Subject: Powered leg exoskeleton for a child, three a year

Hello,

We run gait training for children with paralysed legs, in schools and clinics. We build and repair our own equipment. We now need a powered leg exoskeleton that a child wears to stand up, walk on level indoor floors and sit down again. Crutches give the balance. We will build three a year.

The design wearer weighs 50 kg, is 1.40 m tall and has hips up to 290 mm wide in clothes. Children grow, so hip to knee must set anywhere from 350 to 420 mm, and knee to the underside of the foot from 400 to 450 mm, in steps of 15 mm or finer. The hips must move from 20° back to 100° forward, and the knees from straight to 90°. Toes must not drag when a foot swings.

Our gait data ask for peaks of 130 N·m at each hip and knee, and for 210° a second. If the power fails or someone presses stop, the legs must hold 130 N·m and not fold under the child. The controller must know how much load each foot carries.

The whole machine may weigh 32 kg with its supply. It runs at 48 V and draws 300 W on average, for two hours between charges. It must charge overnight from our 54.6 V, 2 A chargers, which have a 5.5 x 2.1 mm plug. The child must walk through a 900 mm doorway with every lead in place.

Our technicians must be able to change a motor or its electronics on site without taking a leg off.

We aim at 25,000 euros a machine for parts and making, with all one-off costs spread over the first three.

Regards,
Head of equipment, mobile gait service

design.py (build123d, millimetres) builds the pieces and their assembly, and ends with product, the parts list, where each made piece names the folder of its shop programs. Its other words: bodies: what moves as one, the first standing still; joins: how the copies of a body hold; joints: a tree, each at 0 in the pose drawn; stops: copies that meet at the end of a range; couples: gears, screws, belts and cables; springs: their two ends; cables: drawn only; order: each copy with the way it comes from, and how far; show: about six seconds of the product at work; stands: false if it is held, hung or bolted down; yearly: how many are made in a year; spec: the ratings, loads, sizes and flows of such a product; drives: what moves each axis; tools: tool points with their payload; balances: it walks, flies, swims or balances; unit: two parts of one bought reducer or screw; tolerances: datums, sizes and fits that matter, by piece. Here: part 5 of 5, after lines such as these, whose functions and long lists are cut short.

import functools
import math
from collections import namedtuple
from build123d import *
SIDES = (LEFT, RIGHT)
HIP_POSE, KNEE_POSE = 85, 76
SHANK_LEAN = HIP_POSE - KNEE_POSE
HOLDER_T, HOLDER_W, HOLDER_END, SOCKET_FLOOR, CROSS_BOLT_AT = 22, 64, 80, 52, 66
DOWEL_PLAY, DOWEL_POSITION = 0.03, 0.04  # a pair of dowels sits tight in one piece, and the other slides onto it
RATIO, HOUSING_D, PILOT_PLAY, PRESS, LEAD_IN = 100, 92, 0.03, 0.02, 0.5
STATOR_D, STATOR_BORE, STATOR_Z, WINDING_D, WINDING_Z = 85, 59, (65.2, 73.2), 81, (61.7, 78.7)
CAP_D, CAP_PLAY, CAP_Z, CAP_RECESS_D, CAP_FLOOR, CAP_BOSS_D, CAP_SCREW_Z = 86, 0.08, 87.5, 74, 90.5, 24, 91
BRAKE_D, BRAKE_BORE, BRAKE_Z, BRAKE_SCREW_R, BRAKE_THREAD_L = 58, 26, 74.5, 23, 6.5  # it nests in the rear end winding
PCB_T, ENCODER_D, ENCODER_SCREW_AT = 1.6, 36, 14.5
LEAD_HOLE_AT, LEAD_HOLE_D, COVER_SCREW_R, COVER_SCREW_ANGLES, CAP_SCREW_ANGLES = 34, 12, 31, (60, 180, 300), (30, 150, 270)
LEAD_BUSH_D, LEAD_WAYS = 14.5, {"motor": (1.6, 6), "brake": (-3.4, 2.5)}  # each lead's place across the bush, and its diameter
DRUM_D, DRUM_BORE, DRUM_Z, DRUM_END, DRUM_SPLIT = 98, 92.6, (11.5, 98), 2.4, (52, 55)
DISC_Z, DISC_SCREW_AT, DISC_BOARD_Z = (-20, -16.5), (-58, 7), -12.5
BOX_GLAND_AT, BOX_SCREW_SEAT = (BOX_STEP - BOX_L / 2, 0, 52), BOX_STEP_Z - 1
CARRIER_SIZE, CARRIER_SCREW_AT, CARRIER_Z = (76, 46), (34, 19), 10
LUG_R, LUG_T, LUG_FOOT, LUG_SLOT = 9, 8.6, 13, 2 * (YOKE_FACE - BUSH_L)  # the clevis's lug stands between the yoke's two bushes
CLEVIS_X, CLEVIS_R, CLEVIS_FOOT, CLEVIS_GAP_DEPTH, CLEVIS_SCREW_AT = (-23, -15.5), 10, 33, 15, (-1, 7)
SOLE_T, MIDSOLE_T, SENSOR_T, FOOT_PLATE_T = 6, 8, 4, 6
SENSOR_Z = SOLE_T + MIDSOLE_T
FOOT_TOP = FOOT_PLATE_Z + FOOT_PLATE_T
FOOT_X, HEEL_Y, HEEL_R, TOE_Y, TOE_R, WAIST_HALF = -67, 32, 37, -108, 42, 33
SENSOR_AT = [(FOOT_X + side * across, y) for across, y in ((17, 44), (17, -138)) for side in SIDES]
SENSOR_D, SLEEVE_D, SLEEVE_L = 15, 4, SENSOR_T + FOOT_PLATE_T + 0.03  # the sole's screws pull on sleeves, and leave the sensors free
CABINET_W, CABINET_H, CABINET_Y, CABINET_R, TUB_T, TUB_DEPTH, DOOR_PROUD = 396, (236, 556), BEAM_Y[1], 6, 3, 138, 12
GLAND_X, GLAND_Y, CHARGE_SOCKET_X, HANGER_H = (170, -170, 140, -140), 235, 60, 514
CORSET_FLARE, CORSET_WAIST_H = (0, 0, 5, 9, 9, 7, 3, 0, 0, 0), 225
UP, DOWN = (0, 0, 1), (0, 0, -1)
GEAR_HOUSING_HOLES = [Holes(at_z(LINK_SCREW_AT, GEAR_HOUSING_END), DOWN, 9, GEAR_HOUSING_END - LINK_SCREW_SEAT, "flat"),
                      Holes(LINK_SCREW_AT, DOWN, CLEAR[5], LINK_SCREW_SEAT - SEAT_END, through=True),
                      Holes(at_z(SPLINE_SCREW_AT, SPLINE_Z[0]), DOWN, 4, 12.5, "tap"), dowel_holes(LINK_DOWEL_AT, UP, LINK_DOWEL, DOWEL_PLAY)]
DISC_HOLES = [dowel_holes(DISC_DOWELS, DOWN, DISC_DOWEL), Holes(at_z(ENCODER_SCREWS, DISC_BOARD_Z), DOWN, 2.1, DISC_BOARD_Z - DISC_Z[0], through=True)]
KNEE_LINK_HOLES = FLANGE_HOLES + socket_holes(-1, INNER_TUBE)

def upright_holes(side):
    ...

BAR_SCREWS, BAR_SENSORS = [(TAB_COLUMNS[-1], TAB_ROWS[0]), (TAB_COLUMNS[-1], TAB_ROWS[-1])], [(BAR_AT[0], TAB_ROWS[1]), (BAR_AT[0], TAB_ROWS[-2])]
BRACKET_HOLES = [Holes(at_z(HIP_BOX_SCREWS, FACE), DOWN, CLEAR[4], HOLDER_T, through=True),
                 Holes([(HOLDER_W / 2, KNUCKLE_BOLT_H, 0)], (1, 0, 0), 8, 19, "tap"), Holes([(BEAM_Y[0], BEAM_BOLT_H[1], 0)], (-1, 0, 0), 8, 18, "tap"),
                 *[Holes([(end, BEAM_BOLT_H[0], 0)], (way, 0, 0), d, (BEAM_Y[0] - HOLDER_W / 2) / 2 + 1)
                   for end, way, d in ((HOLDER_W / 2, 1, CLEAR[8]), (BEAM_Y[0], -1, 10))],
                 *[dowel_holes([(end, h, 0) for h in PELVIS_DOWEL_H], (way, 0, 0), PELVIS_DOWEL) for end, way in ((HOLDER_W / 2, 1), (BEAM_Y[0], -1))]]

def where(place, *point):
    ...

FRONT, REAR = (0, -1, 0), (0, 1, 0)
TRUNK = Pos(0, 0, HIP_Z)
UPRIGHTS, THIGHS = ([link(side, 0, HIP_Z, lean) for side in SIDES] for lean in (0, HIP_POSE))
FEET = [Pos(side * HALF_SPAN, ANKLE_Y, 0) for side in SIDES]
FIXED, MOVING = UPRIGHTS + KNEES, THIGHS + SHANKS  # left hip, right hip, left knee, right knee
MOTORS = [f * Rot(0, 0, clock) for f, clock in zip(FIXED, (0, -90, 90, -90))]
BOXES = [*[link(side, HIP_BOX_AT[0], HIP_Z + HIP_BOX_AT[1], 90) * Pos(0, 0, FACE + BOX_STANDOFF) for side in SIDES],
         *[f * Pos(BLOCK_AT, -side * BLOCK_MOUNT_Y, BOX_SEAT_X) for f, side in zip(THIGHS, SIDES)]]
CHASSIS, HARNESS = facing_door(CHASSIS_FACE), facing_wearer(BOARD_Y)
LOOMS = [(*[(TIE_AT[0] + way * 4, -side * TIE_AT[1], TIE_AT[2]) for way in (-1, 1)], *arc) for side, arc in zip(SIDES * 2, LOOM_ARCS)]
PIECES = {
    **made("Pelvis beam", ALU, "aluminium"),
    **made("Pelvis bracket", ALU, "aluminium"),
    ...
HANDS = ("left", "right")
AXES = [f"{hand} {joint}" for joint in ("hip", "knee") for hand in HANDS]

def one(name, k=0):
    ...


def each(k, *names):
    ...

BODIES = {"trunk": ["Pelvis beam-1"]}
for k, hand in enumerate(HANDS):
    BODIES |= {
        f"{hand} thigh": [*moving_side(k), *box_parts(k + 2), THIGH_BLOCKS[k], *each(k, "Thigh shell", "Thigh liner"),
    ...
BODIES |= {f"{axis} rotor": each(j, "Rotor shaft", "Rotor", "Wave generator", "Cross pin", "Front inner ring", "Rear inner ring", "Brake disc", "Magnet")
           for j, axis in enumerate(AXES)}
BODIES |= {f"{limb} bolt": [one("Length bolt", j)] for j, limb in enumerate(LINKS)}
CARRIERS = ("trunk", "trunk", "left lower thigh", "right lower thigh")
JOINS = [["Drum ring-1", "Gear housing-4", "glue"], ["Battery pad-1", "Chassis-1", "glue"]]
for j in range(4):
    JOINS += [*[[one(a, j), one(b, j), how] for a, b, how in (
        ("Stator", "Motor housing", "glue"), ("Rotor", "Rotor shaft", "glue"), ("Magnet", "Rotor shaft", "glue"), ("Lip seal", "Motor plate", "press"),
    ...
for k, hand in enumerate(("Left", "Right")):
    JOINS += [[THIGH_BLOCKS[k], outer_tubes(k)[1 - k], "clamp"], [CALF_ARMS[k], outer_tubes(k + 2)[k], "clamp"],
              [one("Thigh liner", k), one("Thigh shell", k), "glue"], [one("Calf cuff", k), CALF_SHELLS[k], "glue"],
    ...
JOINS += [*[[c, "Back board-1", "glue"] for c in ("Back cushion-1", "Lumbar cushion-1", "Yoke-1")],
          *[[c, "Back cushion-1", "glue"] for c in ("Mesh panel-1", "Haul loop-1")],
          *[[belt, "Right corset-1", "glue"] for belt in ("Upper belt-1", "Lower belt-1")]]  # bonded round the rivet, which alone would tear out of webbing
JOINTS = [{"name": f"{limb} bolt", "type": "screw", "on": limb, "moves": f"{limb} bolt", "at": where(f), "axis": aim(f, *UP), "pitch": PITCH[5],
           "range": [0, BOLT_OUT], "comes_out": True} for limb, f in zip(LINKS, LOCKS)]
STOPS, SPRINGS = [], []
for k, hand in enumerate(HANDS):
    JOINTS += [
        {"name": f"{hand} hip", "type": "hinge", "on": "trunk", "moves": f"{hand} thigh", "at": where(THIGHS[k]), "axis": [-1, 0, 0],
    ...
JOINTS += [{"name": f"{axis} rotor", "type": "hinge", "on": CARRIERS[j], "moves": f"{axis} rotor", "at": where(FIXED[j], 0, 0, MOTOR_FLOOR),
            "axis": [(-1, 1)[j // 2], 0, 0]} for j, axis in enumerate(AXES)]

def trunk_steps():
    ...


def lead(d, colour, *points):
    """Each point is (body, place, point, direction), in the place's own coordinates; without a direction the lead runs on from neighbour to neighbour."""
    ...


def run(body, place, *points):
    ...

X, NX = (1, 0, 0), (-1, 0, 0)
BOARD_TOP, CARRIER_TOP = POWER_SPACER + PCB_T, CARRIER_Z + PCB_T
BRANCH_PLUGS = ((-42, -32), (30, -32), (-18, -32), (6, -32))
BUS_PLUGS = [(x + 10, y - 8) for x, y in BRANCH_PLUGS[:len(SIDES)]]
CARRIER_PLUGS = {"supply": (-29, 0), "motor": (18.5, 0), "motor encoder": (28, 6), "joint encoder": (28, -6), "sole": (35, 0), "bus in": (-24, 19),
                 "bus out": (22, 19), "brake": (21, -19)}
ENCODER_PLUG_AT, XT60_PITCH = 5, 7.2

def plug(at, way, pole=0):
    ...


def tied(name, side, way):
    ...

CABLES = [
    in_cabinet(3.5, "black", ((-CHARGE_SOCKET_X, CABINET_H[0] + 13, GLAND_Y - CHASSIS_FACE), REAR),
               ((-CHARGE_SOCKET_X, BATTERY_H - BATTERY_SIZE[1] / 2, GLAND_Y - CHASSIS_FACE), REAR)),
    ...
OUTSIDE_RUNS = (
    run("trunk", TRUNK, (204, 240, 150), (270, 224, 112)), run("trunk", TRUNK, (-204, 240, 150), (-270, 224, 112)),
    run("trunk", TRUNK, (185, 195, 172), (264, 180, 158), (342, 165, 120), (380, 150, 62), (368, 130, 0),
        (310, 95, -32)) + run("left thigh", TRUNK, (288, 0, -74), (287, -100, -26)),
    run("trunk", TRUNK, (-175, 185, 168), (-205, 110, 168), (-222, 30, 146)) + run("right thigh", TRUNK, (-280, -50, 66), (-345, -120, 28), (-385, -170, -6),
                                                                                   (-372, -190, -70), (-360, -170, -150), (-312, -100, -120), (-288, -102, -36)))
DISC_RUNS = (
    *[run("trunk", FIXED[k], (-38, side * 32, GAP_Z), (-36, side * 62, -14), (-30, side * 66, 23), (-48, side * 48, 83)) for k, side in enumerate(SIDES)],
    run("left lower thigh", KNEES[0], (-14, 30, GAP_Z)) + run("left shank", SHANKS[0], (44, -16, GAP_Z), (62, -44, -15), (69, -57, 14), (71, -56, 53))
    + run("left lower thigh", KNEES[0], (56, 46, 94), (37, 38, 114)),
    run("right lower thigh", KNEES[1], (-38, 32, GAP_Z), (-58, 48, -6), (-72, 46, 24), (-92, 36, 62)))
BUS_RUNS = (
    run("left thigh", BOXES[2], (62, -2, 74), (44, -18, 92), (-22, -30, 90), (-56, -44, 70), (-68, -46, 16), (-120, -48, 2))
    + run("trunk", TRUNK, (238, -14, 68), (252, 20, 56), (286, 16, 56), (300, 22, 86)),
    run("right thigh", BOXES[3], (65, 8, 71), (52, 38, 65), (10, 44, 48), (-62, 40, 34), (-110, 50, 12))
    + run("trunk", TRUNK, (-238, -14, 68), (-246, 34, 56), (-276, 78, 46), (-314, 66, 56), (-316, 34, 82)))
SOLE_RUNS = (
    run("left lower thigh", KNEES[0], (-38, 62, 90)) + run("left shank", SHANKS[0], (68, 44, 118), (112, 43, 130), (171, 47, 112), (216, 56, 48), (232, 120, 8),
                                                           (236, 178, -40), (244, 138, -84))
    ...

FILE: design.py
for j, (axis, x, at) in enumerate(zip(AXES, GLAND_X, BRANCH_PLUGS)):
    side, box_body, box, motor, carrier = SIDES[j % 2], ("trunk", "trunk", "left thigh", "right thigh")[j], BOXES[j], MOTORS[j], CARRIERS[j]
    inside = run("trunk", CHASSIS, (at[0] - 0.2 * x, 402 - 4 * j, 62), (-0.7 * x, 352 - 6 * j, 104), (-x, 292, 74))
    gland = run("trunk", TRUNK, ((x, GLAND_Y, CABINET_H[0] + 10), DOWN), ((x, GLAND_Y, CABINET_H[0] - 27), DOWN))
    sheath = inside + gland + OUTSIDE_RUNS[j] + run(box_body, box, *[((BOX_GLAND_AT[0] + along, *BOX_GLAND_AT[1:]), X) for along in (-24, 9)])
    CABLES += [
        lead(6, "black" if j > 1 else "grey", *run("trunk", CHASSIS, plug(at, UP)), *sheath),
        *[lead(2.5, colour, *run(box_body, box, ((BOX_GLAND_AT[0] + 9, pole / 2, BOX_GLAND_AT[2]), X), ((-19, pole, 44), DOWN),
                                 ((CARRIER_PLUGS["supply"][0], pole, CARRIER_TOP + 9), DOWN))) for colour, pole in (("red", 2.54), ("black", -2.54))],
        lead(6, "black", *run(box_body, box, ((*CARRIER_PLUGS["motor"], CARRIER_TOP), UP), *LOOMS[j]),
             *run(carrier, motor, *[((LEAD_HOLE_AT + LEAD_WAYS["motor"][0], 0, z), DOWN) for z in (DRUM_Z[1], CAP_Z, WINDING_Z[1])])),
        lead(2.5, "black", *run(box_body, box, ((*CARRIER_PLUGS["brake"], CARRIER_TOP), UP), *[(x, y, z - 4.3) for x, y, z in LOOMS[j]]),
             *run(carrier, motor, *[((LEAD_HOLE_AT + LEAD_WAYS["brake"][0], 0, z), DOWN) for z in (DRUM_Z[1], CAP_Z)], (BRAKE_D / 2, 0, CAP_Z - 7))),
        lead(2, "grey", *run(carrier, motor, ((ENCODER_PLUG_AT + 3, 0, CAP_FLOOR + PCB_T + 1.5), X), ((LEAD_HOLE_AT - 7, 0, DRUM_Z[1] + 1), UP),
                             ((LEAD_HOLE_AT - 7, 0, DRUM_Z[1] + 6), UP)),
             *run(box_body, box, *[(x, y + 4.2, z) for x, y, z in LOOMS[j][::-1]], ((*CARRIER_PLUGS["motor encoder"], CARRIER_TOP), DOWN)))]
    if j < len(BUS_PLUGS):  # the bus pair lies inside a hip's supply lead
        CABLES += [lead(2, "grey", *run("trunk", CHASSIS, plug(BUS_PLUGS[j], UP)), *sheath,
                        *run(box_body, box, ((-19, CARRIER_PLUGS["bus in"][1], 44), DOWN), ((*CARRIER_PLUGS["bus in"], CARRIER_TOP), DOWN)))]
    under_disc = run(carrier, FIXED[j], ((-ENCODER_PLUG_AT - 3, 0, DISC_BOARD_Z - 1.8), NX)) + DISC_RUNS[j]
    to_box = run(box_body, box, *([(x, y - 4.2, z) for x, y, z in LOOMS[j][::-1]] if j == 2 else [(64, side * 22, 60), tied("encoder", side, NX), (24, side * 8, 42)]))
    CABLES += [lead(3, "white" if j == 3 else "grey", *under_disc, *to_box, *run(box_body, box, ((*CARRIER_PLUGS["joint encoder"], CARRIER_TOP), DOWN)))]
for k, (hand, side) in enumerate(zip(HANDS, SIDES)):
    film, thigh = SENSOR_Z + SENSOR_T / 2, f"{hand} thigh"
    CABLES += [lead(4, "grey", *run(thigh, BOXES[k + 2], ((*CARRIER_PLUGS["sole"], CARRIER_TOP), UP), (24, side * 8, 42), tied("sole", side, X), (96, side * 44, 48)),
                    *SOLE_RUNS[k],
                    *run(f"{hand} foot", FEET[k], ((side * FOOT_X, HEEL_Y + HEEL_R + 3, film), FRONT))),
               *[lead(1.4, "grey", *run(f"{hand} foot", FEET[k], ((side * (FOOT_X + (x - FOOT_X) * (0.1 + 0.2 * (y > 0))), HEEL_Y + HEEL_R + 3, film), FRONT),
                                        *[((side * (FOOT_X + (x - FOOT_X) * 0.1), y + 30, film - 0.8), FRONT)] * (y < 0),
                                        (side * (FOOT_X + (x - FOOT_X) * 0.7), y + 5.5, film))) for x, y in SENSOR_AT],
               *[lead(1.4, "grey", *run(f"{hand} foot", FEET[k], ((side * FOOT_X, HEEL_Y + HEEL_R + 3, film), FRONT), (side * (FOOT_X + 8), 28, film),
                                        ((side * CLEVIS_X[0], math.copysign(LUG_FOOT, y), film), (side, 0, 0)),
                                        ((side * (x - SENSOR_D / 2), y, film), (side, 0, 0)))) for x, y in BAR_SENSORS],
               lead(4, "white", *run(thigh, BOXES[k + 2], ((*CARRIER_PLUGS["bus in"], CARRIER_TOP), UP), (0, 14, 46), tied("bus", side, X)), *BUS_RUNS[k],
                    *run("trunk", BOXES[k], tied("bus", side, NX), ((*CARRIER_PLUGS["bus out"], CARRIER_TOP), DOWN)))]
CABLES += [lead(4, "green", *run("left thigh", BOXES[2], ((CARRIER_SCREW_AT[0], -CARRIER_SCREW_AT[1], CARRIER_TOP + 2.4), UP), (40, -20, 44), (54, -28, 70),
                                 (22, -46, 86), (14, -44, 44), (-4, -52, -4),
                                 (-60, -52, -28), (-118, -48, -22)), *run("left thigh", THIGHS[0], ((CROSS_BOLT_AT, -HOLDER_W / 2 - 4, 0), REAR)))]


def dowelled(table):
    """Pairs of dowel holes, which must stand as far apart as those of the piece that they meet."""
    return {"features": [{"at": list(Vector(mouth) + Vector(h.along) * h.depth / 2), "size": "H7", "position": DOWEL_POSITION}
                         for h in table if h.kind == "ream" for mouth in h.mouths]}


TOLERANCES = {"Gear housing": dowelled(GEAR_HOUSING_HOLES), "Inboard disc": dowelled(DISC_HOLES), "Pelvis bracket": dowelled(BRACKET_HOLES),
              "together": [["Pelvis beam", "Pelvis bracket"]]}
for hand, side in zip(("Left", "Right"), SIDES):
    TOLERANCES |= {f"{hand} hip upright": dowelled(upright_holes(side)), f"{hand} knee link": dowelled(KNEE_LINK_HOLES)}


def stance(*legs):
    """Hip, knee and ankle angles of the left and the right leg, as the joints count them."""
    return {f"{hand} {joint}": angle - drawn for hand, leg in zip(HANDS, legs)
            for joint, angle, drawn in zip(("hip", "knee", "ankle"), leg, (HIP_POSE, KNEE_POSE, -SHANK_LEAN))}


UPRIGHT_LEG, HEEL_STRIKE, TOE_OFF, SWING = (2, 4, 2), (26, 6, -10), (-16, 8, 16), (24, 62, 4)
GAIT = [(UPRIGHT_LEG, SWING), (TOE_OFF, HEEL_STRIKE), (SWING, UPRIGHT_LEG), (HEEL_STRIKE, TOE_OFF)]

product = {
    "name": "Powered leg exoskeleton for a child",
    "yearly": 3,
    "pieces": PIECES,
    "bodies": BODIES,
    "joins": JOINS,
    "joints": JOINTS,
    "stops": STOPS,
    "springs": SPRINGS,
    "couples": [{"follows": f"{axis} rotor", "drive": axis, "ratio": -RATIO, "between": each(j, "Wave generator", "Flexspline"), "unit": True}
                for j, axis in enumerate(AXES)],
    # 1.2 N m x 100 x 70% are 84 N m rated; the servo drive's current limit sets the peak; 3,500 rpm at the motor are 35 rpm.
    "drives": [{"joint": axis, "by": each(j, "Stator", "Rotor"), "rated": 84, "peak": 157, "speed": 210, "brake": True} for j, axis in enumerate(AXES)],
    # The wearer's 50 kg: a leg on each foot plate, the rest in the corset and harness.
    "tools": [*[{"on": one("Foot plate", k), "at": where(FEET[k], side * FOOT_X, 0, FOOT_TOP), "payload_kg": 8} for k, side in enumerate(SIDES)],
              {"on": "Back board-1", "at": where(TRUNK, 0, 0, CORSET_WAIST_H), "payload_kg": 34}],
    "balances": True,
    "stands": False,  # it is worn, and sits on a bench when it is not
    "cables": CABLES,
    "tolerances": TOLERANCES,
    "order": trunk_steps(),
    "show": [{"move": stance(UPRIGHT_LEG, UPRIGHT_LEG), "seconds": 1.4}, *[{"move": stance(*legs), "seconds": 0.7} for legs in GAIT],
             {"move": stance(UPRIGHT_LEG, UPRIGHT_LEG), "seconds": 0.5}, {"move": stance(*2 * [(HIP_POSE, KNEE_POSE, -SHANK_LEAN)]), "seconds": 1.2}],
    "spec": {"grams": 32000, "volts": 48, "watts": 300, "run_hours": 2,
             "loads": [load for k in range(len(SIDES)) for load in (
                 *[{"joint": axis, "newton_metres": 130} for axis in AXES[k::2]],
                 {"on": one("Foot plate", k), "newtons": 500, "way": list(DOWN)}, {"on": one("Ankle yoke", k), "newtons": 805, "way": list(DOWN)})]},
}
